We sell drives and motors under our own name to builders of routers, cutters and packaging machines. They keep asking for a stepper motor with a built-in holding brake for vertical axes, because the load must stay up when the power fails. Figure on 20,000 a year. It should hold 12 N m at 6 A a phase on the two-phase drives they already have (20 to 80 V DC), with 200 steps a turn and no feedback. Most work is below 1,000 rpm, but it should reach 2,400 when running light. The brake must hold a hanging load of 4 N m with no power, and let go on 24 V, give or take 10%. The shaft must take 300 N sideways, 10 mm out from the mounting face.

It has to drop into existing machines. That means a NEMA 34 face: 86 mm square, 73 mm pilot 2 mm high, and M6 cap screws through 6.5 mm holes on a 69.6 mm square. The shaft is 14 mm h6, 32 mm long, with a 5 x 5 x 25 key. Stay within 180 mm behind the face and under 6 kg. Three sides must be clear to within 1 mm; on the fourth you have 15 mm for the cables, half a metre each for motor and brake. It lives indoors at 0 to 40 °C on a metal bracket, IP40, insulation class B.

I want it out of the door at $75 complete. We're an ordinary motor factory: machining, grinding, presswork, winding, bonding, painting and test. Around us we can buy castings, forgings, extrusions, mouldings in plastic or rubber, powder-metal parts, sheet metal, springs, circuit boards, magnets and standard hardware.

The designer's answer:

**What the vertical axis asks for**

1. **Three loads set the sizes.** They are 12 N m from the motor, 4 N m hanging on the unpowered brake, and 300 N sideways at 10 mm. The sideways load sits 20.5 mm ahead of the front bearing's middle, and the bearings are 111 mm apart. The rear bearing therefore takes 300 × 20.5 / 111 = 55 N and the front one 355 N.

**Getting 12 N m into an 86 mm square**

2. **Direct drive, hybrid type.** A 4 N m motor with a 3:1 gearbox would reach the torque, but a 200-step motor then gives 600 steps a turn, plus backlash. I use a 50-tooth rotor and eight poles of six teeth. Poles 45° apart stand 6.25 tooth pitches apart, and that quarter pitch gives 200 steps.

3. **Three rotor pairs.** Each pair is two 11 mm toothed cores with a 2.5 mm neodymium ring between them. At a 25 mm radius, 12 N m is 480 N spread over π × 50 × 66 mm of toothed surface, or 46 kPa. I estimate 12.9 N m cold and 12.5 N m hot. Two pairs would give two thirds of that, about 8.5 N m. A fourth adds 27 mm and makes the body 190 mm long, over the limit. All three magnets point the same way, so 2.5 mm aluminium spacers part the pairs.

4. **The stator is the housing.** The iron behind the poles is 6 mm thick at the flats, half the 12 mm pole, since the flux splits both ways. A 3 mm tube around it would halve that iron and add a part. The stack's outside is painted instead. Its corners are relieved to clear the M6 heads by 0.3 mm.

5. **Air gap 0.1 mm.** Both bells centre in the honed stator bore. Spigot play of 0.03 mm and bearing-seat play of 0.01 mm, both on diameter, shift the rotor by about 0.02 mm at each end, before bearing clearance.

6. **Winding.** Each pole has 66 turns of 0.67 mm wire. A phase is two wires in parallel, so each carries 3 A: 198 ampere-turns a pole. The loss is 2 × 6² × 0.70 Ω = 50 W cold. Fewer turns would help speed but cost torque, so I keep the turns that the torque needs.

**Holding the load without power**

7. **A permanent-magnet brake.** A spring-applied brake would need a lined disc, a spline and several springs, and the spline can rattle as the motor steps. Here a ring magnet pulls a steel armature onto two ring-shaped poles, and a coil cancels the field. A flat 0.6 mm spring carries the torque and draws the armature back. The price is a release that depends on voltage: 14 W at 24 V through 850 turns is about 500 ampere-turns, and too much current attracts the armature again.

8. **Brake torque.** I estimate 1,000 N of magnet pull when closed. At the nominal gap the spring takes off 180 N, or 220 N if its screw heads stiffen it. At a friction of 0.2 and a mean radius of 28 mm, (1,000 − 220) × 0.2 × 0.028 = 4.4 N m. That margin is thin. Brakes for vertical axes usually get 1.5 times the load, here 6 N m, so magnet, poles and coil must grow to hold that hot and at the widest gap. Length, weight, heat and release must then be worked out anew.

9. **The 0.2 mm brake gap must not wander.** The rear bearing is therefore locked between a shoulder and a circlip with a chosen shim. A second shim sets the gap. The front bearing floats on a 70 N wave washer. The brake spring pulls the shaft rearward, as the washer does, so the preload stays.

**Shaft and bearings**

10. **Stainless 303.** A magnetic shaft would short-circuit the rotor magnets. With the 3 mm keyway, I treat the output end as an 11 mm round: 16 × 12,000 / (π × 11³) = 46 MPa in shear. Sideways load adds 300 × 14 / 269 = 16 MPa of bending at the step behind the 14 mm diameter.

11. **Bearings 6203 and 6202,** the front one shielded and the rear one with contact seals, both with C3 clearance because the journals are press fits. The 6203's static rating of 4.75 kN dwarfs 355 N. IP40 asks for no liquid seal, so I leave out a lip seal.

**Closing the motor and leading the wires out**

12. **Aluminium bells and cover.** The three castings weigh about 0.5 kg. In iron they would add about 0.8 kg to some 5.3 kg and take the motor past 6 kg. Milling them from solid would not suit $75.

13. **One set of four screw lines.** M4 × 110 tie screws enter the rear bell by 7.5 mm from the front. The cover's M4 × 35 screws enter the same threaded holes by 6.5 mm from behind. All heads lie in notches.

14. **Two identical cable outlets on one side,** 13.3 mm high. Each clamps a 5.5 mm cable between moulded ribs and a silicone cradle. A ring board on eight pins joins the winding wires.

**How each family is made**

- **Laminations:** 306 sheets a motor is 6.1 million a year, so a progressive die. Half-sheared pegs lock the sheets together. The stator stack is also welded.
- **Bells and cover:** die-cast A380 with draft, then machined where they locate anything.
- **Shaft:** turned, keyways milled, five seats ground between centres with run-outs for the wheel.
- **Poles, armature and hub:** pressed and sintered iron. Friction faces are ground, then nitrocarburised. Oil in the pores would ruin the friction, so they stay dry.
- **Insulators and outlets:** moulded glass-filled nylon. Slot liners: die-cut polyester film, folded hot. Seals: moulded silicone.
- **Spring and spacers:** stamped and tumbled.
- **Bought:** bearings, magnets, wire, pins, cables, circlip, washers, shims, keys and screws.

**Assembly, with no press force through the balls**

1. Line, insulate and wind the stator. Solder on the board and motor cable, and varnish. Then hone the bore and clean the end faces.
2. Press the cores onto the shaft, every second one turned over; bond and grind. The magnets are still unmagnetised, so the rotor does not snatch at the bore.
3. Press on the front bearing, then the rear one with its bell, each by its inner ring with the shaft's far end on the anvil. Pressing the rear one on in the closed motor could load the front balls.
4. Lay the wave washer in the front bell and set the stator on the bell. Slide the rotor in from behind, tighten the tie screws and magnetise the closed motor.
5. Join hub, spring and armature on the bench. Fit the gap shim and key, then this group, and tighten the end screw. Add the cover with the magnetised brake body in it, then seals and outlets. Run the brake in dry and test.

For service, the cover comes off with the brake's poles, coil and cable. The axis must be propped first, as nothing then holds the load.

**Check against the brief**

- 12 N m at 6 A: estimated 12.5 N m hot; to be tested.
- 200 steps a turn: met by the tooth geometry.
- Speed: to be tested, and a weak spot. I estimate about 14 mH a phase, so an 80 V drive can hold full current, which peaks at 8.5 A, up to 128 rpm at best: 80 / (0.014 × 8.5) = 672 rad/s, over 50 teeth. Torque falls beyond that; 2,400 rpm is for light running at best. At 1,000 rpm about 12 × 128 / 1,000 = 1.5 N m is left, and a 4 N m load would drop. Its speed must be capped by test for each drive voltage, at 80 V below 12 × 128 / 6 = 256 rpm, which keeps half the load's torque in hand to accelerate it and to cover my estimate, and at 20 V below a quarter of that: is that enough for your customers?
- 4 N m brake: not met with a safe margin; to be tested once it is stronger. Hot and at the widest gap it now needs a friction of about 0.2, with nothing spare. Oil on the faces would fail it, so the rear bearing must have contact seals, not shields, and of fluoro-rubber: less the 16 K across the slot liners, the winding's 120 °C leaves 104 °C in the housing, and common nitrile ends at about 100 °C.
- Release at 24 V ± 10%: to be tested at both ends, 21.6 V with the coil hot and 26.4 V at 0 °C.
- 300 N sideways: met. With the 22 MPa of shear from 12 N m, the step sees √(16² + 3 × 22²) = 41 MPa; if its sharp corner triples that, 124 MPa stands against a fatigue strength of about 240 MPa. At 355 N the front bearing, rated 9.95 kN dynamic, lasts (9,950 / 355)³ = 22,000 million turns.
- NEMA 34 face, shaft and key: met as drawn, with 86 mm square, pilot 73 × 2 mm, 6.5 mm holes on a 69.6 mm square, shaft 14 h6 × 32 mm and key 5 × 5 × 25 mm.
- Length: met with the present brake, 163 mm of 180; open until the stronger one is drawn. Cable side: the outlets keep within it, 13.3 mm of 15, but the brake cable is open. Over the motor cable's outlet it would reach 18.8 mm; to go round, it must turn in the 12 mm between the outlets, at a radius of about 9 mm. That needs a cable rated for such a bend, or a brake outlet turned sideways. Other sides: met; only the label stands out, by 0.1 mm of the 1 mm allowed.
- Mass: met with the present brake; open until the stronger one is drawn. The rating is 4.97 kg; adding up the pieces gives nearer 5.3 kg of the 6 allowed, so the rating must be corrected.
- Class B at 40 °C: estimated 120 °C in the winding against 130 °C with the present brake, on a metal bracket only; to be tested with the stronger one.
- IP40: to be tested. The gap at the bearing shield is 0.3 mm.
- Cables: length met, ordered for 500 mm each. The motor cable's grip is to be tested, since its first clamp rib stands over the open window.
- 20,000 a year: the dies and moulds suit it, but the output isn't shown; the times for winding, honing and test must be worked out.
- $75: not costed; those times and the suppliers' prices must be added up before release. The bare stator, die-cast bells, shared screw holes and repeated insulators and outlets serve it.
- The stack's first and last sheets keep a cut edge at the front and rear seams, which only paint covers. Both must be brushed blunt first.

I have yet to put these changes into the model that follows. The stronger brake, the sealed bearing, the brake cable's bend, the speed cap and the costing hold up its release.

design.py (build123d, millimetres) builds the pieces and their assembly, and ends with product, the parts list, where each made piece names the folder of its shop programs. Its other words: bodies: what moves as one, the first standing still; joins: how the copies of a body hold; joints: a tree, each at 0 in the pose drawn; after: joints that move first; holds_by: the pair that keeps a setting, or hand, or load; flexible: thin and springy; stops: copies that meet at the end of a range; cables: drawn only; order: each copy with the way it comes from, and how far; show: about six seconds of the product at work; stands: false if it is held, hung or bolted down; mounted: what a wall, door or bench holds; bends: pressed aside as the other moves; in_place: wound, tied or threaded where it sits; carries: the load of its use; yearly: how many are made in a year; spec: the ratings, loads, sizes and flows of such a product; drives: what moves each axis; tools: tool points with their payload. Part 1 of 2:

FILE: design.py
"""86 mm (NEMA 34) two-phase hybrid stepper motor, 12 N m, with a permanent-magnet holding brake of 4 N m.

Motor coordinates: z runs along the shaft toward its tip, z = 0 is the mounting face, y is up.
"""
import functools
import math

from build123d import *


# ---- Frame
FRAME = 86
LENGTH = 163
FLAT = 58  # width of each side between the corner reliefs
EAR_R, RELIEF_R = 4, 7  # the relief clears the head of an M6 cap screw
FRONT_BELL_L, REAR_BELL_L = 20, 20.5
SHEET, STATOR_SHEETS = 0.5, 174  # the die counts off each stack and core by the strip's measured thickness, to its length within half a sheet
STACK_L = SHEET * STATOR_SHEETS
STACK_FRONT = -FRONT_BELL_L
STACK_REAR = STACK_FRONT - STACK_L
COVER_FRONT = STACK_REAR - REAR_BELL_L
COVER_L = LENGTH + COVER_FRONT
TIE_AT, TIE_HOLE = (24.5, 39), 4.5  # one ear of each side takes a screw, like a pinwheel
NOTCH_R, FRONT_NOTCH, REAR_NOTCH = 4.5, 4.5, 7
SEAM = 0.5  # the chamfer of each casting at its joints
LABEL_W, LABEL_H, LABEL_T, LABEL_R, LABEL_Z = 14.5, 41, 0.1, 2, -62

# ---- Mounting face, NEMA 34
FLANGE_T, FLANGE_R = 9.5, 4.5
MOUNT_PITCH, MOUNT_HOLE = 69.6, 6.5
PILOT_D, PILOT_H = 73, 2
UNDERCUT_W, UNDERCUT_DEEP = 2, 0.3
POCKET_IN, POCKET_OUT, POCKET_DEEP, POCKET_R, SPOKE_W = 13, 33.5, 1, 1.5, 4
SHAFT_HOLE = 20

# ---- Drafts, machining stock and the inside of the castings
DRAFT_OUT, DRAFT_IN, DRAFT_RIB, DRAFT_PIN = 0.7, 1.5, 3, 1
STOCK, LEAD_IN, ROOT_R, EDGE_R = 0.5, 0.5, 1.5, 1
BELL_ROOM_R, COVER_ROOM_R = 40.3, 39.6
SCALLOP_AT, SCALLOP_R = (-21.6, 35.4), 5  # cores out the ears that take no screw
FRONT_FLOOR, REAR_FLOOR, COVER_FLOOR, COVER_RELIEF_D = 2.5, 18, 33, 28
SPIGOT_L, SPIGOT_RUN_OUT, SPIGOT_PLAY = 2, 0.6, 0.03
FRONT_SPIGOT_LEAD_IN = 0.8  # the stator's bore is chamfered only at the rear
FRONT_RIB_W, REAR_RIB_W, REAR_BOSS_D = 2.5, 4, 42
DECK_D, DECK_BORE, DECK_H, DECK_PLAY, DECK_SOCKET = 80, 74, 1.5, 0.05, 2.5  # the rear bell's spigot, which centres the cover
LIP_T, LIP_BORE = 2, 30  # the shoulder behind the rear bearing
BRAKE_SEAT, BRAKE_SEAT_D, BRAKE_SEAT_DEEP, BRAKE_SEAT_PLAY = 32.5, 70, 1.5, 0.2  # the recess in the cover's floor that carries the brake
BRAKE_PCD, BRAKE_HOLE = 38, 3.4
TIE_CORE, TIE_WAIST, TAP_CORE, MOUNT_CORE = 4, 2.9, 2.8, 6
PAD_W = 30

# ---- Stator
POLES, POLE_TEETH, ROTOR_TEETH = 8, 6, 50
TOOTH_PITCH = 360 / ROTOR_TEETH
HALF_SLOT = 180 / POLES
ROTOR_D, AIR_GAP, BORE_LEAD_IN = 50, 0.1, 0.3
BORE = ROTOR_D + 2 * AIR_GAP
GULLET_D = 1.9  # the half-round gap between two teeth, which widen toward their roots
POLE_W, SHOE_BACK, YOKE, SLOT_FLOOR, SLOT_MOUTH, SLOT_R = 12, 28.5, 37, 38.2, 2.5, 0.3
DIMPLE_D, DIMPLE_H, DIMPLE_PRESS = 2, 0.25, 0.02  # half-sheared pegs, by which the die locks each sheet into the next
STATOR_DIMPLE_R, ROTOR_DIMPLE_R = 39.5, 19
CHEEK_T, RING_R, RING_T, RING_H = 1.5, 39.5, 1.4, 6
GUARD_W, GUARD_T, GUARD_H = 18, 1.5, 8.5
POST_W, POST_AT, LUG_L, LUG_T, LUG_PLAY = 4.5, 35.7, 2.5, 1.2, 0.1
LINER_T, LINER_R, LINER_L = 0.25, 0.3, STACK_L + 2 * CHEEK_T
LINER_NOTCH_W, LINER_NOTCH_L = POST_W + 0.5, CHEEK_T + LUG_L + 0.3
PIN_D, PIN_L, PIN_SUNK, PIN_R = 1, 8.5, 3, 37.3
PIN_KNURL, PIN_COLLAR_D, PIN_COLLAR_T = 1.1, 1.6, 0.5
COIL_BUILD, COIL_R, WIRE_D = 4.4, 1.2, 0.67
WINDINGS = {"A": ((1, 3), (7, 5)), "B": ((0, 2), (6, 4))}  # each phase is two wires in parallel; each wire is wound on two poles, from + to -
BOARD_BORE, BOARD_T, BOARD_PIN_HOLE, BOARD_LEAD_HOLE = 54, 1.6, 1.2, 1.3
BOARD_Z = STACK_REAR - GUARD_H - BOARD_T
LEAD_PADS = {"A+": (5.4, 32.5), "A-": (-5.4, 32.5), "B+": (1.8, 32.5), "B-": (-1.8, 32.5)}

# ---- Rotor and bearings
ROTOR_PAIRS, CORE_SHEETS = 3, 22
MAGNET_D, MAGNET_BORE, MAGNET_T, SPACER_T, MAGNET_PLAY = 47, 19.2, 2.5, 2.5, 0.2
CORE_L = CORE_SHEETS * SHEET
PAIR_L = 2 * CORE_L + MAGNET_T
ROTOR_GAP, SEAT_SPARE = 1, 3  # the cores start 1 behind the front spigot and end 3.5 before the rear one; their seat runs on, for cores and glue lines that come out long
ROTOR_FRONT = STACK_FRONT - SPIGOT_L - ROTOR_GAP
ROTOR_REAR = ROTOR_FRONT - ROTOR_PAIRS * (PAIR_L + SPACER_T) + SPACER_T
CORE_BORE, CORE_PRESS = 19, 0.05
TAB_W, TAB_AT, TAB_ROOM = 3.95, 8, 0.2  # the tab in each rotor sheet, which runs in the shaft's long keyway
FRONT_BEARING, REAR_BEARING = (17, 40, 12, 24.4, 6.7), (15, 35, 11, 21.4, 6)  # 6203 and 6202: bore, outside, width, inner ring, ball
JOURNAL_PRESS, SEAT_PLAY = 0.01, 0.01  # m5 and H7
WAVE_D, WAVE_BORE, WAVE_T, WAVE_H, WAVE_FREE_H = 39.6, 33.2, 0.5, 1.9, 2.9
FRONT_BEARING_Z = -16.5
FRONT_SEAT_FLOOR = FRONT_BEARING_Z + FRONT_BEARING[2] + WAVE_H
DECK_Z = COVER_FRONT - DECK_H
# DIN 988 shims, each chosen from 0.2 to 0.8 at assembly: one takes up the rear bearing's end play; the other sets the brake's gap to 0.2 +- 0.05,
# from the armature's height over the rear bell's joint face and the poles' depth under the cover's
SHIM_T, SHIM_PLAY, GAP_SHIM_D, BEARING_SHIM_BORE = 0.5, 0.05, 21, 25
REAR_BEARING_Z = DECK_Z + LIP_T
REAR_SHOULDER = REAR_BEARING_Z + REAR_BEARING[2]
CLIP_T, CLIP_GROOVE, CLIP_SLOT, CLIP_W, CLIP_LUG, CLIP_GAP, CLIP_HOLE = 1.5, 37, 1.6, 3.4, 5.4, 6.8, 2.5  # DIN 472 35 x 1.5
CLIP_Z = REAR_SHOULDER + SHIM_T
CLIP_GROOVE_Z = CLIP_Z + CLIP_T - CLIP_SLOT  # the shim holds the circlip against the groove's front flank

# ---- Shaft
SHAFT_D, SHAFT_L, SHAFT_PLAY = 14, 32, 0.01  # h6
KEY_W, KEY_L, KEY_SUNK = 5, 25, 3  # DIN 6885 5 x 5
KEY_ANGLE = -40
KEY_PRESS = 0.03  # all three keyways are P9
STRAP_Z, STRAP_W, STRAP_T, STRAP_HEAD = 18.5, 2.5, 1, (3.4, 4.6, 4.6)
END_THREAD, END_TAP_DRILL, END_TAPPED, END_DRILLED, END_CENTRE = 5, 4.2, 12, 15, 5.4
RUN_OUT_W, RUN_OUT_DEEP, SEAT_LEAD = 1.5, 0.2, 0.8
COLLAR_D, NECK_D, JOURNAL_FRONT, SHOULDER_R = 21.5, 18.6, -4, 0.4
TAIL_D, TAIL_PLAY = 12, 0.02
TAIL_KEY_W, TAIL_KEY_L, TAIL_KEY_SUNK, TAIL_KEY_Z, HUB_KEYWAY, HUB_KEY_PLAY = 4, 16, 2.5, -138, 7.8, 0.06  # DIN 6885 4 x 4

# ---- Brake, measured forward from its seat in the cover
BRAKE_Z = COVER_FRONT - BRAKE_SEAT
BRAKE_FLANGE_D, BRAKE_FLANGE_T = BRAKE_SEAT_D - BRAKE_SEAT_PLAY, 4.5
BRAKE_TAPPED, BRAKE_DRILLED, BRAKE_TAP_DRILL = 6, 7.5, 2.5
INNER_POLE_D, INNER_POLE_BORE = 44, 32
BRAKE_D, OUTER_POLE_BORE, OUTER_POLE_BASE, POLE_ROOT = 72, 66, 4, 0.4
RING_MAGNET_D, RING_MAGNET_BORE, RING_MAGNET_T, MAGNET_STEP, MAGNET_RECESS = 64, 46, 1.5, 0.5, 0.8
POLE_FACE, BRAKE_GAP = 19.5, 0.2
INNER_POLE_CHAMFER, OUTER_POLE_CHAMFER = 1, 0.5  # they narrow the pole faces, which gathers the flux there
OUTER_POLE_AT = BRAKE_FLANGE_T + RING_MAGNET_T - MAGNET_RECESS
BRAKE_COIL_AT = BRAKE_FLANGE_T + RING_MAGNET_T + OUTER_POLE_BASE
BRAKE_COIL_L, POTTING = 9, 0.2
BRAKE_LEAD_AT, LEAD_SLOT_W, LEAD_SLOT_R, LEAD_SLOT_AT, FLANGE_NOTCH_AT = 11, 4, 0.5, 31.3, 33
ARMATURE_AT, ARMATURE_T, ARMATURE_PLAY = POLE_FACE + BRAKE_GAP, 5.4, 0.3
SPRING_AT, SPRING_D, SPRING_BORE, SPRING_T = ARMATURE_AT + ARMATURE_T, 62, 38, 0.6
SPRING_PRELOAD, SPRING_RELIEF_D, ARMATURE_PAD_D = 0.4, 9, 10
RIVET_PCD, RIVET_D, RIVET_HOLE, RIVET_HEAD, RIVET_ROOM = 50, 3, 3.1, (5.3, 1.8), 6.5
HUB_D, HUB_L, HUB_FLANGE_D, HUB_FLANGE_T = 24, 20.5, 60, 3.4
HUB_RECESS_D, HUB_RECESS = 15.2, 1.2  # takes the end of the journal, which centres the gap shim
HUB_FRONT = REAR_BEARING_Z - SHIM_T
HUB_REAR = HUB_FRONT - HUB_L
HUB_FLANGE_Z = BRAKE_Z + SPRING_AT + SPRING_T
TAIL_START, TAIL_END = HUB_FRONT - LEAD_IN, HUB_REAR + 0.5  # both stand clear with any shim, so that the end screw clamps the hub
LAND = 0.2  # the flat that ends each pressed chamfer
WASHER_D, WASHER_BORE, WASHER_T = 15, 5.3, 2  # DIN 7349

# ---- Top housings
HOOD_W, HOOD_TOP_W, HOOD_L, HOOD_H, HOOD_KNEE = 28, 13, 24.5, 12, 2
HOOD_LEAN, HOOD_BACK_KNEE, HOOD_BACK = 1.2, (1.2, 5.8), 8.5
MOTOR_HOOD_Z, BRAKE_HOOD_Z = -114, -150.5
HOOD_SCREW_X, HOOD_SEAT, HOOD_POCKET_R, HOOD_HOLE = 10.5, 3, 2.9, 2.8
HOODS = (MOTOR_HOOD_Z, BRAKE_HOOD_Z)
MOUTH_W, MOUTH_H, MOUTH_R = 9.3, 6.5, 0.5
SEAL_T, SEAL_SQUEEZE, SEAL_INSET = 1.6, 0.3, 0.4
FOOT_D, FOOT_H, FOOT_ROOM = 5.4, SEAL_T - SEAL_SQUEEZE, 6  # the screws clamp through two feet, which set the seal's squeeze
HOOD_Y = FRAME / 2 + FOOT_H
HOOD_WALL, MOULD_DRAFT = 1.5, 1
WINDOW_W, WINDOW_L, WINDOW_R, WINDOW_DEEP, WINDOW_Z = 12, 8, 2.5, 5, -6  # the leads' way through the casting
OPEN_WINDOW_L = 20  # the rear bell's runs out through its joint face
SLEEVE_T, SLEEVE_L = 1, 3
CABLE_D, CABLE_Y, SHEATH_END = 5.5, 3.25, 1
CLAMP_RIBS, CLAMP_RIB_T, CLAMP_BITE = (3.6, 7.6), 1.2, 0.5  # two ribs press the cable's sheath into the seal's cradle
CRADLE_W, CRADLE_H, CRADLE_END, CRADLE_PLAY = 8, 2.6, 10.5, 0.3
PHASE_LEAD_D, BRAKE_LEAD_D = 1.6, 1.3

# ---- Screws: thread, length, head, head height, crown radius, hexagon socket
TIE_SCREW = (4, 110, 7, 2.8, 1.6)
COVER_SCREW = (4, 35, 8, 3.1, 1.7)  # ISO 7045
HOUSING_SCREW = (2.5, 8, 5, 2.1, 1.1)  # ISO 7045
BRAKE_SCREW = (3, 8, 6.72, 2)  # ISO 10642: thread, length, head, hexagon socket
ARMATURE_SCREW = (3, 4, 5.7, 1.65, 1.3, 2)  # ISO 7380
END_SCREW = (END_THREAD, 10, 9.5, 2.75, 2.3, 3)  # ISO 7380

BASE = (Align.CENTER, Align.CENTER, Align.MIN)
TOP = (Align.CENTER, Align.CENTER, Align.MAX)


def tan(degrees):
    return math.tan(math.radians(degrees))


def turned(point, degrees):
    """A point of the section, turned about the shaft."""
    c, s = math.cos(math.radians(degrees)), math.sin(math.radians(degrees))
    return (point[0] * c - point[1] * s, point[0] * s + point[1] * c)


def pattern(point, count, start=0):
    return [turned(point, start + 360 * k / count) for k in range(count)]


TIE_HOLES = pattern(TIE_AT, 4)
SPARE_HOLES = pattern((-TIE_AT[0], TIE_AT[1]), 4)
MOUNT_HOLES = pattern((MOUNT_PITCH / 2, MOUNT_PITCH / 2), 4)
BRAKE_HOLES = pattern((BRAKE_PCD / 2, 0), 4, 45)
ARMATURE_SCREWS, HUB_RIVETS = pattern((RIVET_PCD / 2, 0), 3, 60), pattern((RIVET_PCD / 2, 0), 3)
SPRING_RELIEFS = pattern((SPRING_BORE / 2, 0), 6, 30)  # midway between each rivet and screw
PINS = pattern((PIN_R, 0), POLES, HALF_SLOT)  # one beside each coil
STATOR_GULLETS = [turned((BORE / 2, 0), 2 * HALF_SLOT * k + TOOTH_PITCH * (n - POLE_TEETH / 2)) for k in range(POLES) for n in range(1, POLE_TEETH)]
ROTOR_GULLETS = pattern((ROTOR_D / 2, 0), ROTOR_TEETH, TOOTH_PITCH / 4)  # a quarter of a tooth off the tab: a core that is turned over stands half a tooth from its mate
STATOR_DIMPLES, ROTOR_DIMPLES = pattern((STATOR_DIMPLE_R, 0), POLES), pattern((ROTOR_DIMPLE_R, 0), 4, 45)
FRAME_CORNERS = [(*turned(p, 90 * k), r) for k in range(4) for p, r in (((FRAME / 2, FLAT / 2), EAR_R), ((FLAT / 2, FLAT / 2), RELIEF_R), ((FLAT / 2, FRAME / 2), EAR_R))]


# ---------------------------------------------------------------- shared sketches and tools
def rounded_outline(corners):
    """A polygon of (x, y, radius) corners."""
    with BuildSketch(mode=Mode.PRIVATE) as outline:
        Polygon(*[c[:2] for c in corners], align=None)
        for radius in {c[2] for c in corners} - {0}:
            fillet([v for v in outline.vertices() if any(c[2] == radius and math.dist(c[:2], (v.X, v.Y)) < 1e-6 for c in corners)], radius)
    return outline.sketch


def revolved(corners):
    """A round body about z from its half section: (r, z) or (r, z, radius) corners."""
    with BuildPart(mode=Mode.PRIVATE) as body:
        with BuildSketch(Plane.XZ):
            add(rounded_outline([(*c, 0)[:3] for c in corners]))
        revolve(axis=Axis.Z)
    return body.part


def drafted(sketch, start, end, angle, tip=0):
    """A sketch drawn from height start to height end, narrowing by the draft angle; tip rounds the far edge."""
    way = (0, 0, math.copysign(1, end - start))
    with BuildPart(mode=Mode.PRIVATE) as body:
        extrude(Pos(0, 0, start) * sketch.faces()[0], amount=abs(end - start), dir=way)
        draft(body.faces().sort_by(Axis.Z)[1:-1], Plane((0, 0, start), z_dir=way), angle)
        if tip:
            fillet(body.faces().sort_by(Axis((0, 0, 0), way))[-1].edges(), tip)
    return body.part


def core_pin(d, start, end, angle=DRAFT_PIN, tip=0):
    """A round pin of the die, d across at its root."""
    return revolved([(0, start), (d / 2, start), (d / 2 - abs(end - start) * tan(angle), end, tip), (0, end)])


def bar(x0, x1, width, radius=0):
    return rounded_outline([(x0, -width / 2, radius), (x1, -width / 2, radius), (x1, width / 2, radius), (x0, width / 2, radius)])


def slot_side(inset, mouth):
    """Corners of one winding slot, inset from the iron, from its mouth round to its mouth."""
    sin, cos = math.sin(math.radians(HALF_SLOT)), math.cos(math.radians(HALF_SLOT))
    shoe, yoke, neck = SHOE_BACK + inset, YOKE - inset, POLE_W / 2 + inset
    half = [(shoe, (shoe * sin - mouth / 2) / cos), (shoe, neck), (yoke, neck), (yoke, (SLOT_FLOOR - inset - yoke * cos) / sin)]
    return half + [turned((x, -y), 2 * HALF_SLOT) for x, y in reversed(half)]


def slot_corners():
    """A winding slot with its mouth, which opens into the bore."""
    mouth = [turned((BORE / 2 - 1, side * SLOT_MOUTH / 2), HALF_SLOT) for side in (1, -1)]
    return [(*p, SLOT_R) for p in slot_side(0, SLOT_MOUTH)] + [(*p, 0) for p in mouth]


def seamed(start, end):
    """A drafted length of the frame's section, with the chamfer that leaves a seam when its far end is faced."""
    with BuildPart(mode=Mode.PRIVATE) as body:
        add(drafted(rounded_outline(FRAME_CORNERS), start, end, DRAFT_OUT))
        chamfer(body.faces().sort_by(Axis.Z)[0].edges(), SEAM + STOCK)
    return body.part


def front_seam():
    """The chamfered front of the rear bell and of the cover, which lies ahead of the die's parting."""
    return drafted(rounded_outline(FRAME_CORNERS), -SEAM, STOCK, 45)


def pad_stock(end):
    """The raised seat of a top housing, as cast."""
    return drafted(Pos(0, FRAME / 2, 0) * bar(-PAD_W / 2, PAD_W / 2, 2 * (STOCK - end * tan(DRAFT_OUT))), -SEAM, end, DRAFT_OUT)


def window_middle(length):
    """Every window ends at the same place under its housing."""
    return WINDOW_Z + (length - WINDOW_L) / 2


def hood_seat_cuts(z, length):
    """Faces the seat of a top housing, mills the window for its leads, and drills two M2.5 holes."""
    seat = Plane((0, FRAME / 2, z), x_dir=(1, 0, 0), z_dir=(0, 1, 0))
    with BuildPart(mode=Mode.PRIVATE) as cuts:
        with BuildSketch(seat), Locations((0, -window_middle(length))):
            RectangleRounded(WINDOW_W, length, WINDOW_R)
        extrude(amount=-WINDOW_DEEP)
        with Locations(seat):
            Box(2 * PAD_W, FRAME, 2, align=BASE)
            with GridLocations(2 * HOOD_SCREW_X, 0, 2, 1):
                Cylinder(HOUSING_SCREW[0] / 2, 7, align=TOP)
    return cuts.part


def spigot_cut(face, way, lead_in):
    """Faces a bell's joint, and turns the spigot that enters the stator's bore; way points to the stator."""
    r, room = (BORE - SPIGOT_PLAY) / 2, BORE / 2 + 4
    corners = [(r - lead_in, SPIGOT_L), (r, SPIGOT_L - lead_in), (r, -SPIGOT_RUN_OUT, SHOULDER_R), (room, -SPIGOT_RUN_OUT), (room, 0), (FRAME, 0), (FRAME, 5), (0, 5), (0, SPIGOT_L)]
    return revolved([(c[0], face + way * c[1], *c[2:]) for c in corners])


# ---------------------------------------------------------------- castings
@functools.cache
def front_bell_casting():
    """As it leaves the die; z = 0 is the mounting face, and the die parts at the back of the flange."""
    joint, floor = -FRONT_BELL_L - STOCK, -FRONT_FLOOR
    tip = joint - SPIGOT_L
    boss = BORE / 2 + STOCK
    with BuildSketch() as pockets:
        Circle(POCKET_OUT)
        Circle(POCKET_IN, mode=Mode.SUBTRACT)
        for angle in (45, -45):
            Rectangle(PILOT_D, SPOKE_W, rotation=angle, mode=Mode.SUBTRACT)
        fillet(pockets.vertices(), POCKET_R)
    x, y = TIE_AT
    notch = rounded_outline([(x - NOTCH_R, y - NOTCH_R, NOTCH_R - 0.1), (x + NOTCH_R, y - NOTCH_R, NOTCH_R - 0.1), (x + NOTCH_R, FRAME, 0), (x - NOTCH_R, FRAME, 0)])
    slope = (floor - tip) * tan(DRAFT_IN)
    with BuildPart() as room:  # for the end turns, between eight ribs
        add(revolved([(boss, tip), (BELL_ROOM_R, tip), (BELL_ROOM_R, joint), (BELL_ROOM_R - slope, floor), (boss + slope, floor)]))
        with PolarLocations(0, POLES):
            add(drafted(bar(boss - 1, BELL_ROOM_R + 1, FRONT_RIB_W), floor, -FLANGE_T, DRAFT_RIB), mode=Mode.SUBTRACT)
        fillet(room.edges().filter_by_position(Axis.Z, -FLANGE_T + 1, floor), EDGE_R)
    with BuildPart() as bell:
        add(drafted(bar(-FRAME / 2, FRAME / 2, FRAME, FLANGE_R), -FLANGE_T, STOCK, DRAFT_OUT))
        add(seamed(-FLANGE_T, joint))
        add(core_pin(PILOT_D + 2 * STOCK, 0, PILOT_H, DRAFT_IN))
        for pocket in pockets.sketch.faces():
            add(drafted(pocket, PILOT_H, PILOT_H - POCKET_DEEP, 15, 0.5), mode=Mode.SUBTRACT)
        with PolarLocations(0, 4):  # the tie screws' heads lie below the face
            add(drafted(notch, STOCK, -FRONT_NOTCH, DRAFT_IN, 0.3), mode=Mode.SUBTRACT)
        add(core_pin(2 * boss + 4, floor, tip))  # bearing boss
        add(room.part, mode=Mode.SUBTRACT)
        with Locations(*pattern(SCALLOP_AT, 4)):
            add(core_pin(2 * SCALLOP_R, joint, floor - ROOT_R, DRAFT_IN, EDGE_R), mode=Mode.SUBTRACT)
        add(core_pin(FRONT_BEARING[1] - 2 * STOCK, tip, FRONT_SEAT_FLOOR - STOCK, tip=EDGE_R), mode=Mode.SUBTRACT)
        add(core_pin(SHAFT_HOLE, PILOT_H, FRONT_SEAT_FLOOR - STOCK, DRAFT_IN), mode=Mode.SUBTRACT)
        with Locations(*MOUNT_HOLES):
            add(core_pin(MOUNT_CORE, STOCK, -FLANGE_T, DRAFT_RIB), mode=Mode.SUBTRACT)
        with Locations(*TIE_HOLES):
            add([core_pin(TIE_WAIST + 2 * abs(end + FLANGE_T) * tan(DRAFT_RIB), end, -FLANGE_T, DRAFT_RIB) for end in (-FRONT_NOTCH, joint)], mode=Mode.SUBTRACT)
    return bell.part


def make_front_bell():
    seat, mouth, pilot = (FRONT_BEARING[1] + SEAT_PLAY) / 2, -FRONT_BELL_L - SPIGOT_L, PILOT_D / 2
    with BuildPart() as bell:
        add(front_bell_casting())
        add(spigot_cut(-FRONT_BELL_L, -1, FRONT_SPIGOT_LEAD_IN), mode=Mode.SUBTRACT)
        add(revolved([(0, mouth), (seat + LEAD_IN, mouth), (seat, mouth + LEAD_IN), (seat, FRONT_SEAT_FLOOR, 0.2), (0, FRONT_SEAT_FLOOR)]), mode=Mode.SUBTRACT)
        # NEMA 34 mounting face and pilot, with an undercut at the pilot's root
        add(revolved([(pilot - LEAD_IN, PILOT_H), (pilot, PILOT_H - LEAD_IN), (pilot, -UNDERCUT_DEEP), (pilot + UNDERCUT_W, -UNDERCUT_DEEP),
                      (pilot + UNDERCUT_W, 0), (FRAME, 0), (FRAME, PILOT_H)]), mode=Mode.SUBTRACT)
        with Locations(*MOUNT_HOLES):
            CounterSinkHole(MOUNT_HOLE / 2, MOUNT_HOLE / 2 + 0.3, FLANGE_T + 1, 90)
        with Locations(*TIE_HOLES):
            Hole(TIE_HOLE / 2)
    return bell.part


@functools.cache
def rear_bell_casting():
    """As it leaves the die; z = 0 is the joint with the stator, and the die parts at the foot of its chamfer."""
    back, floor, tip = -REAR_BELL_L - STOCK, -REAR_FLOOR, SPIGOT_L + STOCK
    deck, lip = back - DECK_H, REAR_BEARING_Z - STACK_REAR + STOCK
    slope = (tip - floor) * tan(DRAFT_IN)
    boss, rib = REAR_BOSS_D / 2 + slope, BORE / 2 + STOCK + slope
    with BuildSketch() as star:  # the boss has a rib under each pole; their tips are the spigot
        Circle(boss)
        with PolarLocations(0, POLES):
            add(bar(0, rib, REAR_RIB_W + 2 * slope))
        fillet(star.vertices(), EDGE_R)
    with BuildPart() as room:  # for the end turns and the connection ring
        add(revolved([(0, tip), (BELL_ROOM_R, tip), (BELL_ROOM_R, STOCK), (BELL_ROOM_R - slope, floor), (0, floor)]))
        add(drafted(star.sketch, floor, tip, DRAFT_IN), mode=Mode.SUBTRACT)
        fillet(room.edges().group_by(Axis.Z)[0], EDGE_R - 0.2)
    with BuildPart() as bell:
        add(seamed(-SEAM, back))
        add(front_seam())
        add(pad_stock(back + SEAM + 2 * STOCK))
        add(core_pin(DECK_D + 2 * STOCK, back, deck, DRAFT_IN))
        add(revolved([(REAR_BOSS_D / 2, deck), (DECK_BORE / 2, deck), (DECK_BORE / 2 - LEAD_IN, back), (REAR_BOSS_D / 2 + LEAD_IN, back)]), mode=Mode.SUBTRACT)  # room for the hub's rivets
        add(core_pin(2 * rib + 4, floor, tip))  # bearing boss
        add(room.part, mode=Mode.SUBTRACT)
        with Locations(*pattern(SCALLOP_AT, 4)):
            add(core_pin(2 * SCALLOP_R, STOCK, floor + ROOT_R, DRAFT_IN, EDGE_R), mode=Mode.SUBTRACT)
        add(core_pin(REAR_BEARING[1] - STOCK, tip, lip, tip=EDGE_R), mode=Mode.SUBTRACT)
        add(core_pin(LIP_BORE - 2 * STOCK, lip, deck, DRAFT_RIB), mode=Mode.SUBTRACT)
        with Locations(*TIE_HOLES):
            add([core_pin(TAP_CORE, end, -REAR_BELL_L / 2) for end in (STOCK, back)], mode=Mode.SUBTRACT)
    return bell.part


def make_rear_bell():
    seat, deck, rim = (REAR_BEARING[1] + SEAT_PLAY) / 2, -REAR_BELL_L - DECK_H, (DECK_D - DECK_PLAY) / 2
    groove = CLIP_GROOVE_Z - STACK_REAR
    with BuildPart() as bell:
        add(rear_bell_casting())
        add(spigot_cut(0, 1, LEAD_IN), mode=Mode.SUBTRACT)
        add(revolved([(0, deck), (rim - LEAD_IN, deck), (rim, deck + LEAD_IN), (rim, -REAR_BELL_L, SHOULDER_R), (FRAME, -REAR_BELL_L), (FRAME, deck - 2), (0, deck - 2)]), mode=Mode.SUBTRACT)
        # bearing seat, between its shoulder and the groove for a DIN 472 circlip
        add(revolved([(0, SPIGOT_L), (seat + LEAD_IN, SPIGOT_L), (seat, SPIGOT_L - LEAD_IN), (seat, groove + CLIP_SLOT), (CLIP_GROOVE / 2, groove + CLIP_SLOT),
                      (CLIP_GROOVE / 2, groove), (seat, groove), (seat, deck + LIP_T, 0.2), (LIP_BORE / 2, deck + LIP_T), (LIP_BORE / 2, deck), (0, deck)]), mode=Mode.SUBTRACT)
        with Locations(*TIE_HOLES):  # M4, for the tie screws in front and the cover's screws behind
            Hole(TIE_SCREW[0] / 2)
        add(hood_seat_cuts(MOTOR_HOOD_Z - STACK_REAR, OPEN_WINDOW_L), mode=Mode.SUBTRACT)
    return bell.part


@functools.cache
def brake_cover_casting():
    """As it leaves the die; z = 0 is the joint with the rear bell, and the die parts at the foot of its chamfer."""
    x, y = TIE_AT
    notch = rounded_outline([(x - NOTCH_R, y - NOTCH_R, NOTCH_R), (FRAME, y - NOTCH_R, 0), (FRAME, FRAME, 0), (x - NOTCH_R, FRAME, 0)])
    seat, floor, ledge = REAR_NOTCH - COVER_L, STOCK - BRAKE_SEAT, BRAKE_SEAT_DEEP - BRAKE_SEAT
    recess, relief = BRAKE_SEAT_D / 2 - STOCK, COVER_RELIEF_D / 2
    with BuildPart() as cover:
        add(drafted(rounded_outline(FRAME_CORNERS), -SEAM, -COVER_L, DRAFT_OUT, EDGE_R))
        add(front_seam())
        add(pad_stock(EDGE_R - COVER_L))
        with PolarLocations(0, 4):
            add(drafted(notch, -COVER_L, seat, DRAFT_IN, 0.3), mode=Mode.SUBTRACT)
        add(revolved([(0, STOCK), (COVER_ROOM_R, STOCK), (COVER_ROOM_R + ledge * tan(DRAFT_IN), ledge, EDGE_R), (recess, ledge), (recess - LEAD_IN, floor),
                      (relief, floor), (relief - LEAD_IN, -COVER_FLOOR), (0, -COVER_FLOOR)]), mode=Mode.SUBTRACT)
        with Locations(*pattern(SCALLOP_AT, 4)):
            add(core_pin(2 * SCALLOP_R, STOCK, ledge + ROOT_R, DRAFT_IN, EDGE_R), mode=Mode.SUBTRACT)
        with Locations(*TIE_HOLES):
            add([core_pin(TIE_CORE, end, (STOCK + seat) / 2, 2.5) for end in (STOCK, seat)], mode=Mode.SUBTRACT)
    return cover.part


def make_brake_cover():
    """Carries the brake's poles, magnet and coil on its floor, and comes off with them and their cable."""
    r, seat, ledge = DECK_D / 2, BRAKE_SEAT_D / 2, BRAKE_SEAT_DEEP - BRAKE_SEAT
    with BuildPart() as cover:
        add(brake_cover_casting())
        add(revolved([(0, -DECK_SOCKET), (r, -DECK_SOCKET, SHOULDER_R), (r, -LEAD_IN), (r + LEAD_IN, 0), (FRAME, 0), (FRAME, 2), (0, 2)]), mode=Mode.SUBTRACT)
        add(revolved([(0, -BRAKE_SEAT), (seat, -BRAKE_SEAT, SHOULDER_R), (seat, ledge - LEAD_IN), (seat + LEAD_IN, ledge), (0, ledge)]), mode=Mode.SUBTRACT)
        with Locations(*TIE_HOLES):
            Hole(TIE_HOLE / 2)
        with Locations(Plane((0, 0, -COVER_L), z_dir=(0, 0, -1))), Locations(*BRAKE_HOLES):  # ISO 10642 M3
            CounterSinkHole(BRAKE_HOLE / 2, BRAKE_SCREW[2] / 2, COVER_L - BRAKE_SEAT, 90)
        add(hood_seat_cuts(BRAKE_HOOD_Z - COVER_FRONT, WINDOW_L), mode=Mode.SUBTRACT)
    return cover.part


# ---------------------------------------------------------------- stator
def interlocked(outline, dimples):
    """A sheet with a pit under each peg."""
    with BuildPart(mode=Mode.PRIVATE) as sheet:
        extrude(outline, amount=SHEET)
        with Locations(*dimples):
            Cylinder((DIMPLE_D + DIMPLE_PRESS) / 2, SHEET + DIMPLE_H, align=BASE)
            Cylinder(DIMPLE_D / 2, DIMPLE_H, align=BASE, mode=Mode.SUBTRACT)
    return sheet.part


def pierced(outline, dimples):
    """The sheet that ends a packet: holes take the last pegs."""
    with BuildPart(mode=Mode.PRIVATE) as sheet:
        extrude(outline, amount=SHEET)
        with Locations(*dimples):
            Hole(DIMPLE_D / 2)
    return sheet.part


def stator_outline():
    """Eight poles of six teeth; each pole stands a quarter of a rotor tooth from the next, which gives 200 steps a turn."""
    with BuildSketch(mode=Mode.PRIVATE) as outline:
        add(rounded_outline(FRAME_CORNERS))
        Circle(BORE / 2, mode=Mode.SUBTRACT)
        with PolarLocations(0, POLES):
            add(rounded_outline(slot_corners()), mode=Mode.SUBTRACT)
        with Locations(*STATOR_GULLETS):
            Circle(GULLET_D / 2, mode=Mode.SUBTRACT)
        with Locations(*TIE_HOLES, *SPARE_HOLES):
            Circle(TIE_HOLE / 2, mode=Mode.SUBTRACT)
    return outline.sketch


def make_stator_lamination():
    return interlocked(stator_outline(), STATOR_DIMPLES)


def make_stator_end_lamination():
    """The rear sheet; its bore leads the rotor in."""
    with BuildPart() as sheet:
        add(pierced(stator_outline(), STATOR_DIMPLES))
        add(revolved([(0, SHEET), (BORE / 2 + BORE_LEAD_IN, SHEET), (0, SHEET - BORE / 2 - BORE_LEAD_IN)]), mode=Mode.SUBTRACT)
    return sheet.part


def make_slot_liner():
    """Polyester film that lies on the iron all round one slot, and stands out through both insulators; the slot faces +x, and z = 0 is the middle of the stack."""
    outside, inside = [[turned(p, -HALF_SLOT) for p in slot_side(inset, SLOT_MOUTH)] for inset in (0, LINER_T)]
    inside[0], inside[-1] = [(x + LINER_T * math.cos(math.radians(HALF_SLOT)), y + math.copysign(LINER_T * math.sin(math.radians(HALF_SLOT)), y)) for x, y in (outside[0], outside[-1])]
    folded = lambda corners, radius: [(*p, radius * (0 < k < len(corners) - 1)) for k, p in enumerate(corners)]
    with BuildPart() as liner:
        extrude(rounded_outline(folded(outside, LINER_R + LINER_T) + folded(inside, LINER_R)[::-1]), amount=LINER_L / 2, both=True)
        with Locations(*[(SLOT_FLOOR, 0, end * LINER_L / 2) for end in (1, -1)]):  # the insulators' lugs hold it by these notches
            Box(1, LINER_NOTCH_W, 2 * LINER_NOTCH_L, mode=Mode.SUBTRACT)
    return liner.part


def make_insulator():
    """z = 0 lies on the end of the stack."""
    with BuildPart() as insulator:
        with BuildSketch():  # the cheek that covers poles and yoke
            Circle(RING_R)
            RegularPolygon(SHOE_BACK - GUARD_T, POLES, major_radius=False, rotation=HALF_SLOT, mode=Mode.SUBTRACT)
            with PolarLocations(0, POLES):
                add(rounded_outline(slot_corners()), mode=Mode.SUBTRACT)
        extrude(amount=CHEEK_T)
        lean = (RING_H - CHEEK_T) * tan(MOULD_DRAFT)
        add(revolved([(RING_R - RING_T, CHEEK_T), (RING_R, CHEEK_T), (RING_R - lean, RING_H), (RING_R - RING_T + lean, RING_H)]))
        post = bar(POST_AT, RING_R - RING_T / 2, POST_W)
        with PolarLocations(0, POLES):  # guards, which keep the end turns out of the bore
            add(drafted(bar(SHOE_BACK - GUARD_T, SHOE_BACK, GUARD_W), CHEEK_T, GUARD_H, MOULD_DRAFT))
        with PolarLocations(0, POLES, HALF_SLOT):  # a post for each terminal pin, and under it a lug that enters the slot
            add([drafted(post, CHEEK_T, end, MOULD_DRAFT) for end in (RING_H, 0)])
            add(drafted(bar(SLOT_FLOOR - LUG_PLAY - LUG_T, SLOT_FLOOR - LUG_PLAY, POST_W - 2 * LUG_PLAY), 0, -LUG_L, MOULD_DRAFT, 0.3))
        with Locations(*[(*p, RING_H) for p in PINS]):
            Hole(PIN_D / 2, PIN_SUNK)
    return insulator.part


def make_coil():
    """66 turns in six layers round one pole, which points along x; z = 0 is the middle of the stack."""
    wide = POLE_W + 2 * LINER_T
    with BuildPart() as coil:
        with BuildSketch(Plane.YZ.offset(SHOE_BACK + LINER_T)):
            RectangleRounded(wide + 2 * COIL_BUILD, LINER_L + 2 * COIL_BUILD, COIL_BUILD)
        extrude(amount=YOKE - SHOE_BACK - 2 * LINER_T)
        fillet(coil.edges().filter_by(Plane.YZ), COIL_R)
        Box(FRAME, wide, LINER_L, mode=Mode.SUBTRACT)
        fillet([e for e in coil.edges().filter_by(Plane.YZ) if abs(e.center().Y) < wide / 2 + 0.1 and abs(e.center().Z) < LINER_L / 2 + 0.1], WIRE_D / 2)
    return coil.part


def make_terminal_pin():
    """A knurled foot for the insulator, and a collar that carries the board."""
    with BuildPart() as pin:
        Cylinder(PIN_D / 2, PIN_L, align=BASE)
        Cylinder(PIN_KNURL / 2, PIN_SUNK, align=BASE)
        ends = pin.edges().filter_by(GeomType.CIRCLE).sort_by(Axis.Z)
        chamfer([ends[0], ends[-1]], 0.2)
        with Locations((0, 0, PIN_SUNK + GUARD_H - RING_H)):
            Cylinder(PIN_COLLAR_D / 2, PIN_COLLAR_T, align=TOP)
    return pin.part


def make_connection_ring():
    with BuildPart() as board:
        with BuildSketch():
            Circle(RING_R)
            Circle(BOARD_BORE / 2, mode=Mode.SUBTRACT)
            with Locations(*PINS):
                Circle(BOARD_PIN_HOLE / 2, mode=Mode.SUBTRACT)
            with Locations(*LEAD_PADS.values()):
                Circle(BOARD_LEAD_HOLE / 2, mode=Mode.SUBTRACT)
        extrude(amount=BOARD_T)
    return board.part


# ---------------------------------------------------------------- rotor
SEAT_END = ROTOR_REAR - SEAT_SPARE - SEAT_LEAD
SHAFT_STEPS = [  # diameter, from, to
    (SHAFT_D - SHAFT_PLAY, SHAFT_L, JOURNAL_FRONT),
    (FRONT_BEARING[0] + JOURNAL_PRESS, JOURNAL_FRONT, FRONT_BEARING_Z),
    (COLLAR_D, FRONT_BEARING_Z, ROTOR_FRONT),
    (CORE_BORE + CORE_PRESS, ROTOR_FRONT, SEAT_END),  # ground plain: the cores are pressed on, the magnets and spacers slide
    (NECK_D, SEAT_END, REAR_SHOULDER),
    (REAR_BEARING[0] + JOURNAL_PRESS, REAR_SHOULDER, TAIL_START),
    (TAIL_D - TAIL_PLAY, TAIL_START, TAIL_END),
]


def make_shaft():
    """z = 0 is level with the mounting face; all three keyways face +x."""
    with BuildPart() as shaft:
        for d, front, rear in SHAFT_STEPS:
            with Locations((0, 0, rear)):
                Cylinder(d / 2, front - rear, align=BASE)
        rims = shaft.edges().filter_by(GeomType.CIRCLE).group_by(Axis.Z)
        outer = [level.sort_by(SortBy.RADIUS)[-1] for level in rims]
        chamfer([outer[k] for k in (0, 1, -2, -1)], LEAD_IN)
        with Locations((0, 0, SEAT_END)):
            add(revolved([(NECK_D / 2, 0), (COLLAR_D / 2, 0), ((CORE_BORE + CORE_PRESS) / 2, SEAT_LEAD)]), mode=Mode.SUBTRACT)
        for step, z in ((1, FRONT_BEARING_Z), (3, ROTOR_FRONT - RUN_OUT_W), (5, REAR_SHOULDER - RUN_OUT_W)):  # run-outs for the grinding wheel
            with Locations((0, 0, z)):
                add(make_ring(COLLAR_D, SHAFT_STEPS[step][0] - 2 * RUN_OUT_DEEP, RUN_OUT_W), mode=Mode.SUBTRACT)
        for z, way in ((SHAFT_L, 1), (TAIL_END, -1)):  # M5 in both ends
            with Locations(Plane((0, 0, z), z_dir=(0, 0, way))):
                CounterSinkHole(END_THREAD / 2, END_CENTRE / 2, END_TAPPED, 90)
                Hole(END_TAP_DRILL / 2, END_DRILLED)
        with BuildSketch(Plane.YZ.offset(SHAFT_D / 2 - KEY_SUNK)):  # DIN 6885 keyway, open at the tip
            with Locations((0, SHAFT_L)):
                SlotOverall(2 * KEY_L, KEY_W - KEY_PRESS, rotation=90)
        with BuildSketch(Plane.YZ.offset(TAIL_D / 2 - TAIL_KEY_SUNK)):
            with Locations((0, TAIL_KEY_Z)):
                SlotOverall(TAIL_KEY_L, TAIL_KEY_W - KEY_PRESS, rotation=90)
        with BuildSketch(Plane.YZ.offset(TAB_AT - TAB_ROOM)):  # clocks the cores, and is open at the rear shoulder
            with Locations((0, (ROTOR_FRONT + REAR_SHOULDER) / 2)):
                SlotCenterToCenter(ROTOR_FRONT - REAR_SHOULDER, TAIL_KEY_W - KEY_PRESS, rotation=90)
        extrude(amount=KEY_W, mode=Mode.SUBTRACT)
    return shaft.part


def rotor_outline():
    """Fifty teeth; the bore is pressed onto the shaft, and its tab faces +x."""
    with BuildSketch(mode=Mode.PRIVATE) as outline:
        Circle(ROTOR_D / 2)
        Circle(CORE_BORE / 2, mode=Mode.SUBTRACT)
        add(bar(TAB_AT, CORE_BORE / 2 + 1, TAB_W, SLOT_R))
        with Locations(*ROTOR_GULLETS):
            Circle(GULLET_D / 2, mode=Mode.SUBTRACT)
    return outline.sketch


def make_rotor_lamination():
    return interlocked(rotor_outline(), ROTOR_DIMPLES)


def make_rotor_end_lamination():
    return pierced(rotor_outline(), ROTOR_DIMPLES)


def make_rotor_spacer():
    """Parts the south core of one pair from the north core of the next."""
    return make_ring(MAGNET_D, MAGNET_BORE, SPACER_T)


def make_ring(d, bore, high):
    """Magnets, spacers, shims, washer and the potted brake coil."""
    with BuildPart() as ring:
        Cylinder(d / 2, high, align=BASE)
        Hole(bore / 2)
    return ring.part


def make_key(width, length, open_end=False):
    """DIN 6885 key, its length along x: form A, or form AB with one square end."""
    with BuildPart() as key:
        with BuildSketch():
            SlotOverall(length, width)
            if open_end:
                Rectangle(length / 2, width, align=(Align.MIN, Align.CENTER))
        extrude(amount=width)
        chamfer(key.edges().filter_by(Plane.XY), 0.2)
    return key.part


def make_key_tie():
    """Cable tie round shaft and key; the key faces +x, and the tie's head lies on top of it."""
    top = SHAFT_D / 2 - KEY_SUNK + KEY_W
    with BuildSketch() as held:
        Circle(SHAFT_D / 2)
        r, corner = SHAFT_D / 2, math.hypot(top, KEY_W / 2)
        touch = turned((r, 0), math.degrees(math.atan2(KEY_W / 2, top) + math.acos(r / corner)))
        Polygon((touch[0], -touch[1]), (top, -KEY_W / 2), (top, KEY_W / 2), touch, align=None)
    with BuildPart() as tie:
        with BuildSketch():
            offset(held.sketch, STRAP_T)
            add(held.sketch, mode=Mode.SUBTRACT)
        extrude(amount=STRAP_W / 2, both=True)
        with PolarLocations(top + STRAP_HEAD[0] / 2, 1):
            Box(*STRAP_HEAD)
    return tie.part


def make_bearing_inner(bore, d, wide, ring, ball):
    with BuildPart() as inner:
        Cylinder(ring / 2, wide, align=BASE)
        Hole(bore / 2)
        chamfer(inner.edges().filter_by(GeomType.CIRCLE).group_by(SortBy.RADIUS)[0], LEAD_IN)
        with Locations((0, 0, wide / 2)):
            Torus((bore + d) / 4, ball / 2 + 0.01, mode=Mode.SUBTRACT)
    return inner.part


def make_bearing_outer(bore, d, wide, ring, ball):
    """The outer ring with its two shields."""
    shield, lip, sunk = ring / 2 + 0.3, (bore + d - ring) / 2, 0.3
    side = [(lip, 3 * sunk), (shield, 3 * sunk), (shield, sunk), (lip + 1, sunk), (lip + 1, 0), (d / 2, 0, sunk)]
    with BuildPart() as outer:
        add(revolved(side + [(c[0], wide - c[1], *c[2:]) for c in reversed(side)]))
        with Locations((0, 0, wide / 2)):
            Torus((bore + d) / 4, ball / 2)
    return outer.part


def make_wave_washer():
    rise = (WAVE_H - WAVE_T) / 2
    rims = [Edge.make_spline([(*turned((d / 2, 0), a), rise + rise * math.cos(math.radians(3 * a))) for a in range(0, 360, 10)], periodic=True) for d in (WAVE_BORE, WAVE_D)]
    with BuildPart() as washer:
        extrude(Face.make_surface_from_curves(*rims), amount=WAVE_T, dir=(0, 0, 1))
    return washer.part


def make_circlip():
    outer = CLIP_GROOVE / 2
    with BuildPart() as clip:
        with BuildSketch():
            Circle(outer)
            with Locations((0, -0.2 * CLIP_W)):
                Circle(outer - 0.8 * CLIP_W, mode=Mode.SUBTRACT)
            with Locations((0, CLIP_LUG / 2 - outer + 0.5)):
                Rectangle(CLIP_GAP + 4 * CLIP_HOLE, CLIP_LUG)
            Circle(outer, mode=Mode.INTERSECT)
            Rectangle(CLIP_GAP, CLIP_GROOVE, align=(Align.CENTER, Align.MAX), mode=Mode.SUBTRACT)
            with Locations(*[(side * (CLIP_GAP / 2 + CLIP_HOLE), CLIP_LUG - outer - CLIP_HOLE / 2 - 0.5) for side in (-1, 1)]):
                Circle(CLIP_HOLE / 2, mode=Mode.SUBTRACT)
        extrude(amount=CLIP_T)
    return clip.part


# ---------------------------------------------------------------- brake (z points forward)
def lead_slot(floor):
    """A slot in the top of both poles, from the radius of its floor outward."""
    with BuildPart(mode=Mode.PRIVATE) as slot:
        extrude(Rot(0, 0, 90) * bar(floor, BRAKE_D, LEAD_SLOT_W, LEAD_SLOT_R), amount=FRAME, both=True)
    return slot.part


def pole_chamfer(bore, face, size):
    """Corners of the pressed chamfer and its land, from a pole's face into its bore."""
    return [(bore + LAND + size, face), (bore + LAND, face - size), (bore, face - size)]


def inner_pole_blank(stock=0):
    """Flange and centre pole. The flange lies in the cover's recess, and its notch clocks it to the outer pole for bonding."""
    step, rim = (RING_MAGNET_BORE - MAGNET_PLAY) / 2, BRAKE_FLANGE_D / 2
    bore, face, t = INNER_POLE_BORE / 2, POLE_FACE + stock, BRAKE_FLANGE_T
    with BuildPart() as pole:
        add(revolved([(bore, 0), (rim - LAND - LEAD_IN, 0), (rim - LAND, LEAD_IN), (rim, LEAD_IN), (rim, t), (step, t), (step, t + MAGNET_STEP),
                      (INNER_POLE_D / 2, t + MAGNET_STEP), (INNER_POLE_D / 2, face), *pole_chamfer(bore, face, INNER_POLE_CHAMFER + stock)]))
        add(lead_slot(FLANGE_NOTCH_AT), mode=Mode.SUBTRACT)
    return pole.part


def make_inner_pole():
    with BuildPart() as pole:
        add(inner_pole_blank())
        with Locations(Plane((0, 0, 0), z_dir=(0, 0, -1))), Locations(*BRAKE_HOLES):  # M3
            Hole(BRAKE_SCREW[0] / 2, BRAKE_TAPPED)
            Hole(BRAKE_TAP_DRILL / 2, BRAKE_DRILLED)
    return pole.part

def make_outer_pole(stock=0):
    """The cup round the coil. A recess in its back centres it on the magnet; the coil's leads slide down its slot, which is open at the pole face, and are potted there."""
    recess, floor, face = (RING_MAGNET_D + MAGNET_PLAY) / 2, BRAKE_COIL_AT - OUTER_POLE_AT, POLE_FACE - OUTER_POLE_AT + stock
    bore = RING_MAGNET_BORE / 2
    with BuildPart() as pole:
        add(revolved([(bore, MAGNET_RECESS), (recess, MAGNET_RECESS), (recess, 0), (BRAKE_D / 2, 0), (BRAKE_D / 2, face), *pole_chamfer(OUTER_POLE_BORE / 2, face, OUTER_POLE_CHAMFER + stock),
                      (OUTER_POLE_BORE / 2, floor + POLE_ROOT), (OUTER_POLE_BORE / 2 - POLE_ROOT, floor), (bore, floor)]))
        add(lead_slot(LEAD_SLOT_AT), mode=Mode.SUBTRACT)
    return pole.part


def make_armature(stock=0, tapped=ARMATURE_SCREW[0]):
    """z = 0 is the friction face. Three pads round the hub's rivets are its stop; three M3 screws draw the spring down between them, which preloads it."""
    bore, r, back = (HUB_D + ARMATURE_PLAY) / 2, BRAKE_D / 2, ARMATURE_T - SPRING_PRELOAD
    with BuildPart() as armature:
        add(revolved([(bore, -stock), (r, -stock), (r, back), (bore + LAND + LEAD_IN, back), (bore + LAND, back - LEAD_IN), (bore, back - LEAD_IN)]))
        with Locations(*HUB_RIVETS):
            Cylinder(ARMATURE_PAD_D / 2, ARMATURE_T, align=BASE)
        with Locations(*ARMATURE_SCREWS):
            Hole(tapped / 2)
        with Locations(*HUB_RIVETS):
            Hole(RIVET_ROOM / 2)
    return armature.part


def make_brake_spring():
    """Fastened to hub and armature in turn: it carries the torque, and bends as the armature closes the gap."""
    with BuildPart() as spring:
        with BuildSketch():
            Circle(SPRING_D / 2)
            Circle(SPRING_BORE / 2, mode=Mode.SUBTRACT)
            with Locations(*SPRING_RELIEFS):  # they let the webs give lengthwise as they bend
                Circle(SPRING_RELIEF_D / 2, mode=Mode.SUBTRACT)
            with Locations(*ARMATURE_SCREWS, *HUB_RIVETS):
                Circle(RIVET_HOLE / 2, mode=Mode.SUBTRACT)
        extrude(amount=SPRING_T)
    return spring.part


def make_brake_hub(stock=0):
    """z = 0 takes the end washer, and the front end bears on the shim."""
    bore, r, flange = TAIL_D / 2 - stock, HUB_D / 2, HUB_FLANGE_Z - HUB_REAR
    with BuildPart() as hub:
        add(revolved([(bore, 0), (r - LAND - LEAD_IN, 0), (r - LAND, LEAD_IN), (r, LEAD_IN), (r, flange), (HUB_FLANGE_D / 2, flange), (HUB_FLANGE_D / 2, flange + HUB_FLANGE_T),
                      (r, flange + HUB_FLANGE_T), (r, HUB_L), (HUB_RECESS_D / 2 + HUB_RECESS * tan(12), HUB_L), (HUB_RECESS_D / 2, HUB_L - HUB_RECESS), (bore, HUB_L - HUB_RECESS)]))
        Box(HUB_KEYWAY, TAIL_KEY_W + HUB_KEY_PLAY, HUB_L, align=(Align.MIN, Align.CENTER, Align.MIN), mode=Mode.SUBTRACT)  # DIN 6885
        with Locations(*HUB_RIVETS):
            Hole(RIVET_HOLE / 2)
        with Locations(*ARMATURE_SCREWS):
            Hole(RIVET_ROOM / 2)
    return hub.part


def make_rivet(grip):
    r, high = RIVET_HEAD[0] / 2, RIVET_HEAD[1]
    with BuildPart() as rivet:
        with BuildSketch(Plane.XZ):
            with BuildLine():
                Polyline((r, 0), (RIVET_D / 2, 0), (RIVET_D / 2, -grip), (r, -grip))
                TangentArc((0, high), (r, 0), tangent=(1, 0))
                TangentArc((0, -grip - high), (r, -grip), tangent=(1, 0))
                Line((0, high), (0, -grip - high))
            make_face()
        revolve(axis=Axis.Z)
    return rivet.part


# ---------------------------------------------------------------- top housings (y is up from the rim, z points to the front)
UPRIGHT = Plane((0, 0, 0), x_dir=(1, 0, 0), z_dir=(0, 1, 0)).location


def hood_body(inset=0):
    """The roof-shaped outside, or with an inset the room within it."""
    lean, half = HOOD_KNEE * tan(MOULD_DRAFT), HOOD_L / 2
    across = [(HOOD_W / 2, 0), (HOOD_W / 2 - lean, HOOD_KNEE), (HOOD_TOP_W / 2, HOOD_H)]
    along = [(half, 0), (half - HOOD_LEAN, HOOD_H), (HOOD_BACK - half, HOOD_H), (HOOD_BACK_KNEE[0] - half, HOOD_BACK_KNEE[1]), (lean - half, HOOD_KNEE), (-half, 0)]
    with BuildPart(mode=Mode.PRIVATE) as body:
        with BuildSketch():
            Polygon(*across, *[(-x, y) for x, y in reversed(across)], align=None)
        extrude(amount=HOOD_L, both=True)
        with BuildSketch(Plane.ZY):
            Polygon(*along, align=None)
        extrude(amount=HOOD_W, both=True, mode=Mode.INTERSECT)
        if inset:
            shell = offset(body.part, -inset, openings=body.faces().sort_by(Axis.Y)[0], kind=Kind.INTERSECTION, mode=Mode.PRIVATE)
            add(shell, mode=Mode.SUBTRACT)
    return body.part


def hood_pockets():
    """The two screw pockets, open to the sides."""
    r = HOOD_POCKET_R + (HOOD_H - HOOD_SEAT) * tan(MOULD_DRAFT)
    pocket = drafted(bar(HOOD_SCREW_X - r, HOOD_W, 2 * r, r - 0.1), HOOD_H, HOOD_SEAT, MOULD_DRAFT)
    return [UPRIGHT * Rot(0, 0, a) * pocket for a in (0, 180)]


def mouth():
    """Section of a top housing's mouth, drafted toward the rim."""
    foot = MOUTH_W / 2 + MOUTH_H * tan(MOULD_DRAFT)
    return rounded_outline([(-foot, 0, 0), (foot, 0, 0), (MOUTH_W / 2, MOUTH_H, MOUTH_R), (-MOUTH_W / 2, MOUTH_H, MOUTH_R)])


def make_top_housing():
    """A cable outlet: behind its mouth, two arched ribs clamp the cable's sheath when the screws are tightened."""
    r, arch, half = HOOD_POCKET_R + HOOD_WALL + 0.2, CABLE_Y - CLAMP_BITE, (CRADLE_W + CRADLE_PLAY) / 2
    lean = arch * tan(MOULD_DRAFT)
    with BuildPart() as ribs:
        with PolarLocations(0, 2):
            add(drafted(bar(HOOD_SCREW_X - r, HOOD_W, 2 * r, r - 0.1), HOOD_H, 0, MOULD_DRAFT))  # screw boss
        with Locations(*[(0, -z) for z in CLAMP_RIBS]):
            add(drafted(bar(-HOOD_W / 2, HOOD_W / 2, CLAMP_RIB_T), HOOD_H, 0, MOULD_DRAFT / 2))
    with BuildPart() as room:
        add(hood_body(HOOD_WALL))
        add(UPRIGHT * ribs.part, mode=Mode.SUBTRACT)
    with BuildPart() as hood:
        add(hood_body())
        add(room.part, mode=Mode.SUBTRACT)
        add(hood_pockets(), mode=Mode.SUBTRACT)
        with BuildSketch():  # the arches, over the seal's cradle
            Polygon((-half - lean, 0), (half + lean, 0), (half, arch), (-half, arch), align=None)
            with Locations((0, arch)):
                Circle(CABLE_D / 2)
        extrude(amount=HOOD_L / 2, mode=Mode.SUBTRACT)
        with BuildSketch(Plane.XY.offset(HOOD_L / 2)):
            add(mouth())
        extrude(amount=-HOOD_WALL - HOOD_LEAN, mode=Mode.SUBTRACT)
        with Locations(UPRIGHT), GridLocations(2 * HOOD_SCREW_X, 0, 2, 1):
            Cylinder(FOOT_D / 2, FOOT_H, align=TOP)
            Cylinder(HOOD_HOLE / 2, 2 * HOOD_SEAT, mode=Mode.SUBTRACT)
    return hood.part


def make_lead_seal():
    """A pad under the housing; its sleeve lines the window, and its cradle takes the cable. z is up."""
    with BuildPart() as seal:
        with BuildSketch(), Locations((0, -WINDOW_Z)):
            RectangleRounded(WINDOW_W, WINDOW_L, WINDOW_R)
        extrude(amount=-SLEEVE_L)
        chamfer(seal.faces().sort_by(Axis.Z)[0].edges(), 0.3)
        with BuildSketch():
            RectangleRounded(HOOD_W - 2 * SEAL_INSET, HOOD_L - 2 * SEAL_INSET, EDGE_R)
            with GridLocations(HOOD_W, 0, 2, 1):
                SlotCenterToCenter(HOOD_W - 2 * HOOD_SCREW_X, FOOT_ROOM, mode=Mode.SUBTRACT)
        extrude(amount=SEAL_T)
        with BuildSketch(Plane.XZ.offset(SHEATH_END)), Locations((0, FOOT_H)):
            Rectangle(CRADLE_W, CRADLE_H, align=(Align.CENTER, Align.MIN))
            with Locations((0, CABLE_Y)):
                Circle(CABLE_D / 2, mode=Mode.SUBTRACT)
        extrude(amount=CRADLE_END - SHEATH_END)
        with BuildSketch(), Locations((0, -WINDOW_Z)):
            RectangleRounded(WINDOW_W - 2 * SLEEVE_T, WINDOW_L - 2 * SLEEVE_T, WINDOW_R - SLEEVE_T)
        extrude(amount=SLEEVE_L, both=True, mode=Mode.SUBTRACT)
    return seal.part


def make_cable():
    """z = 0 is where the sheath ends and the leads come out."""
    # Each cable runs on for 500 mm, and ends in ferrules for the drive's keyed plug; it is drawn as far as its housing's mouth
    with BuildPart() as cable:
        Cylinder(CABLE_D / 2, HOOD_L / 2 - SHEATH_END, align=BASE)
    return cable.part


def make_label():
    with BuildPart() as label:
        with BuildSketch():
            RectangleRounded(LABEL_W, LABEL_H, LABEL_R)
        extrude(amount=LABEL_T)
    return label.part


def make_screw(d, length, head, high, crown, socket=0):
    """A pan head with a cross recess, or a cap or button head with a hexagon socket."""
    with BuildPart() as screw:
        Cylinder(head / 2, high, align=BASE)
        fillet(screw.edges().sort_by(Axis.Z)[-1], crown)
        Cylinder(d / 2, length, align=TOP)
        chamfer(screw.faces().sort_by(Axis.Z)[0].edges(), 0.12 * d)
        if socket:
            with BuildSketch(Plane.XY.offset(high)):
                RegularPolygon(socket / 2, 6, major_radius=False)
            extrude(amount=-0.55 * high, mode=Mode.SUBTRACT)
        else:
            for plane in (Plane.XZ, Plane.YZ):
                with BuildSketch(plane):
                    Polygon((-0.55 * d, high), (-0.15 * d, 0.3 * high), (0.15 * d, 0.3 * high), (0.55 * d, high), align=None)
                extrude(amount=0.12 * d, both=True, mode=Mode.SUBTRACT)
    return screw.part


def make_countersunk_screw(d, length, head, socket):
    """z = 0 is the top of its head."""
    with BuildPart() as screw:
        add(revolved([(0, 0), (head / 2, 0), (d / 2, (d - head) / 2), (d / 2, -length), (0, -length)]))
        chamfer(screw.faces().sort_by(Axis.Z)[0].edges(), 0.1 * d)
        with BuildSketch():
            RegularPolygon(socket / 2, 6, major_radius=False)
        extrude(amount=-0.4 * d, mode=Mode.SUBTRACT)
    return screw.part
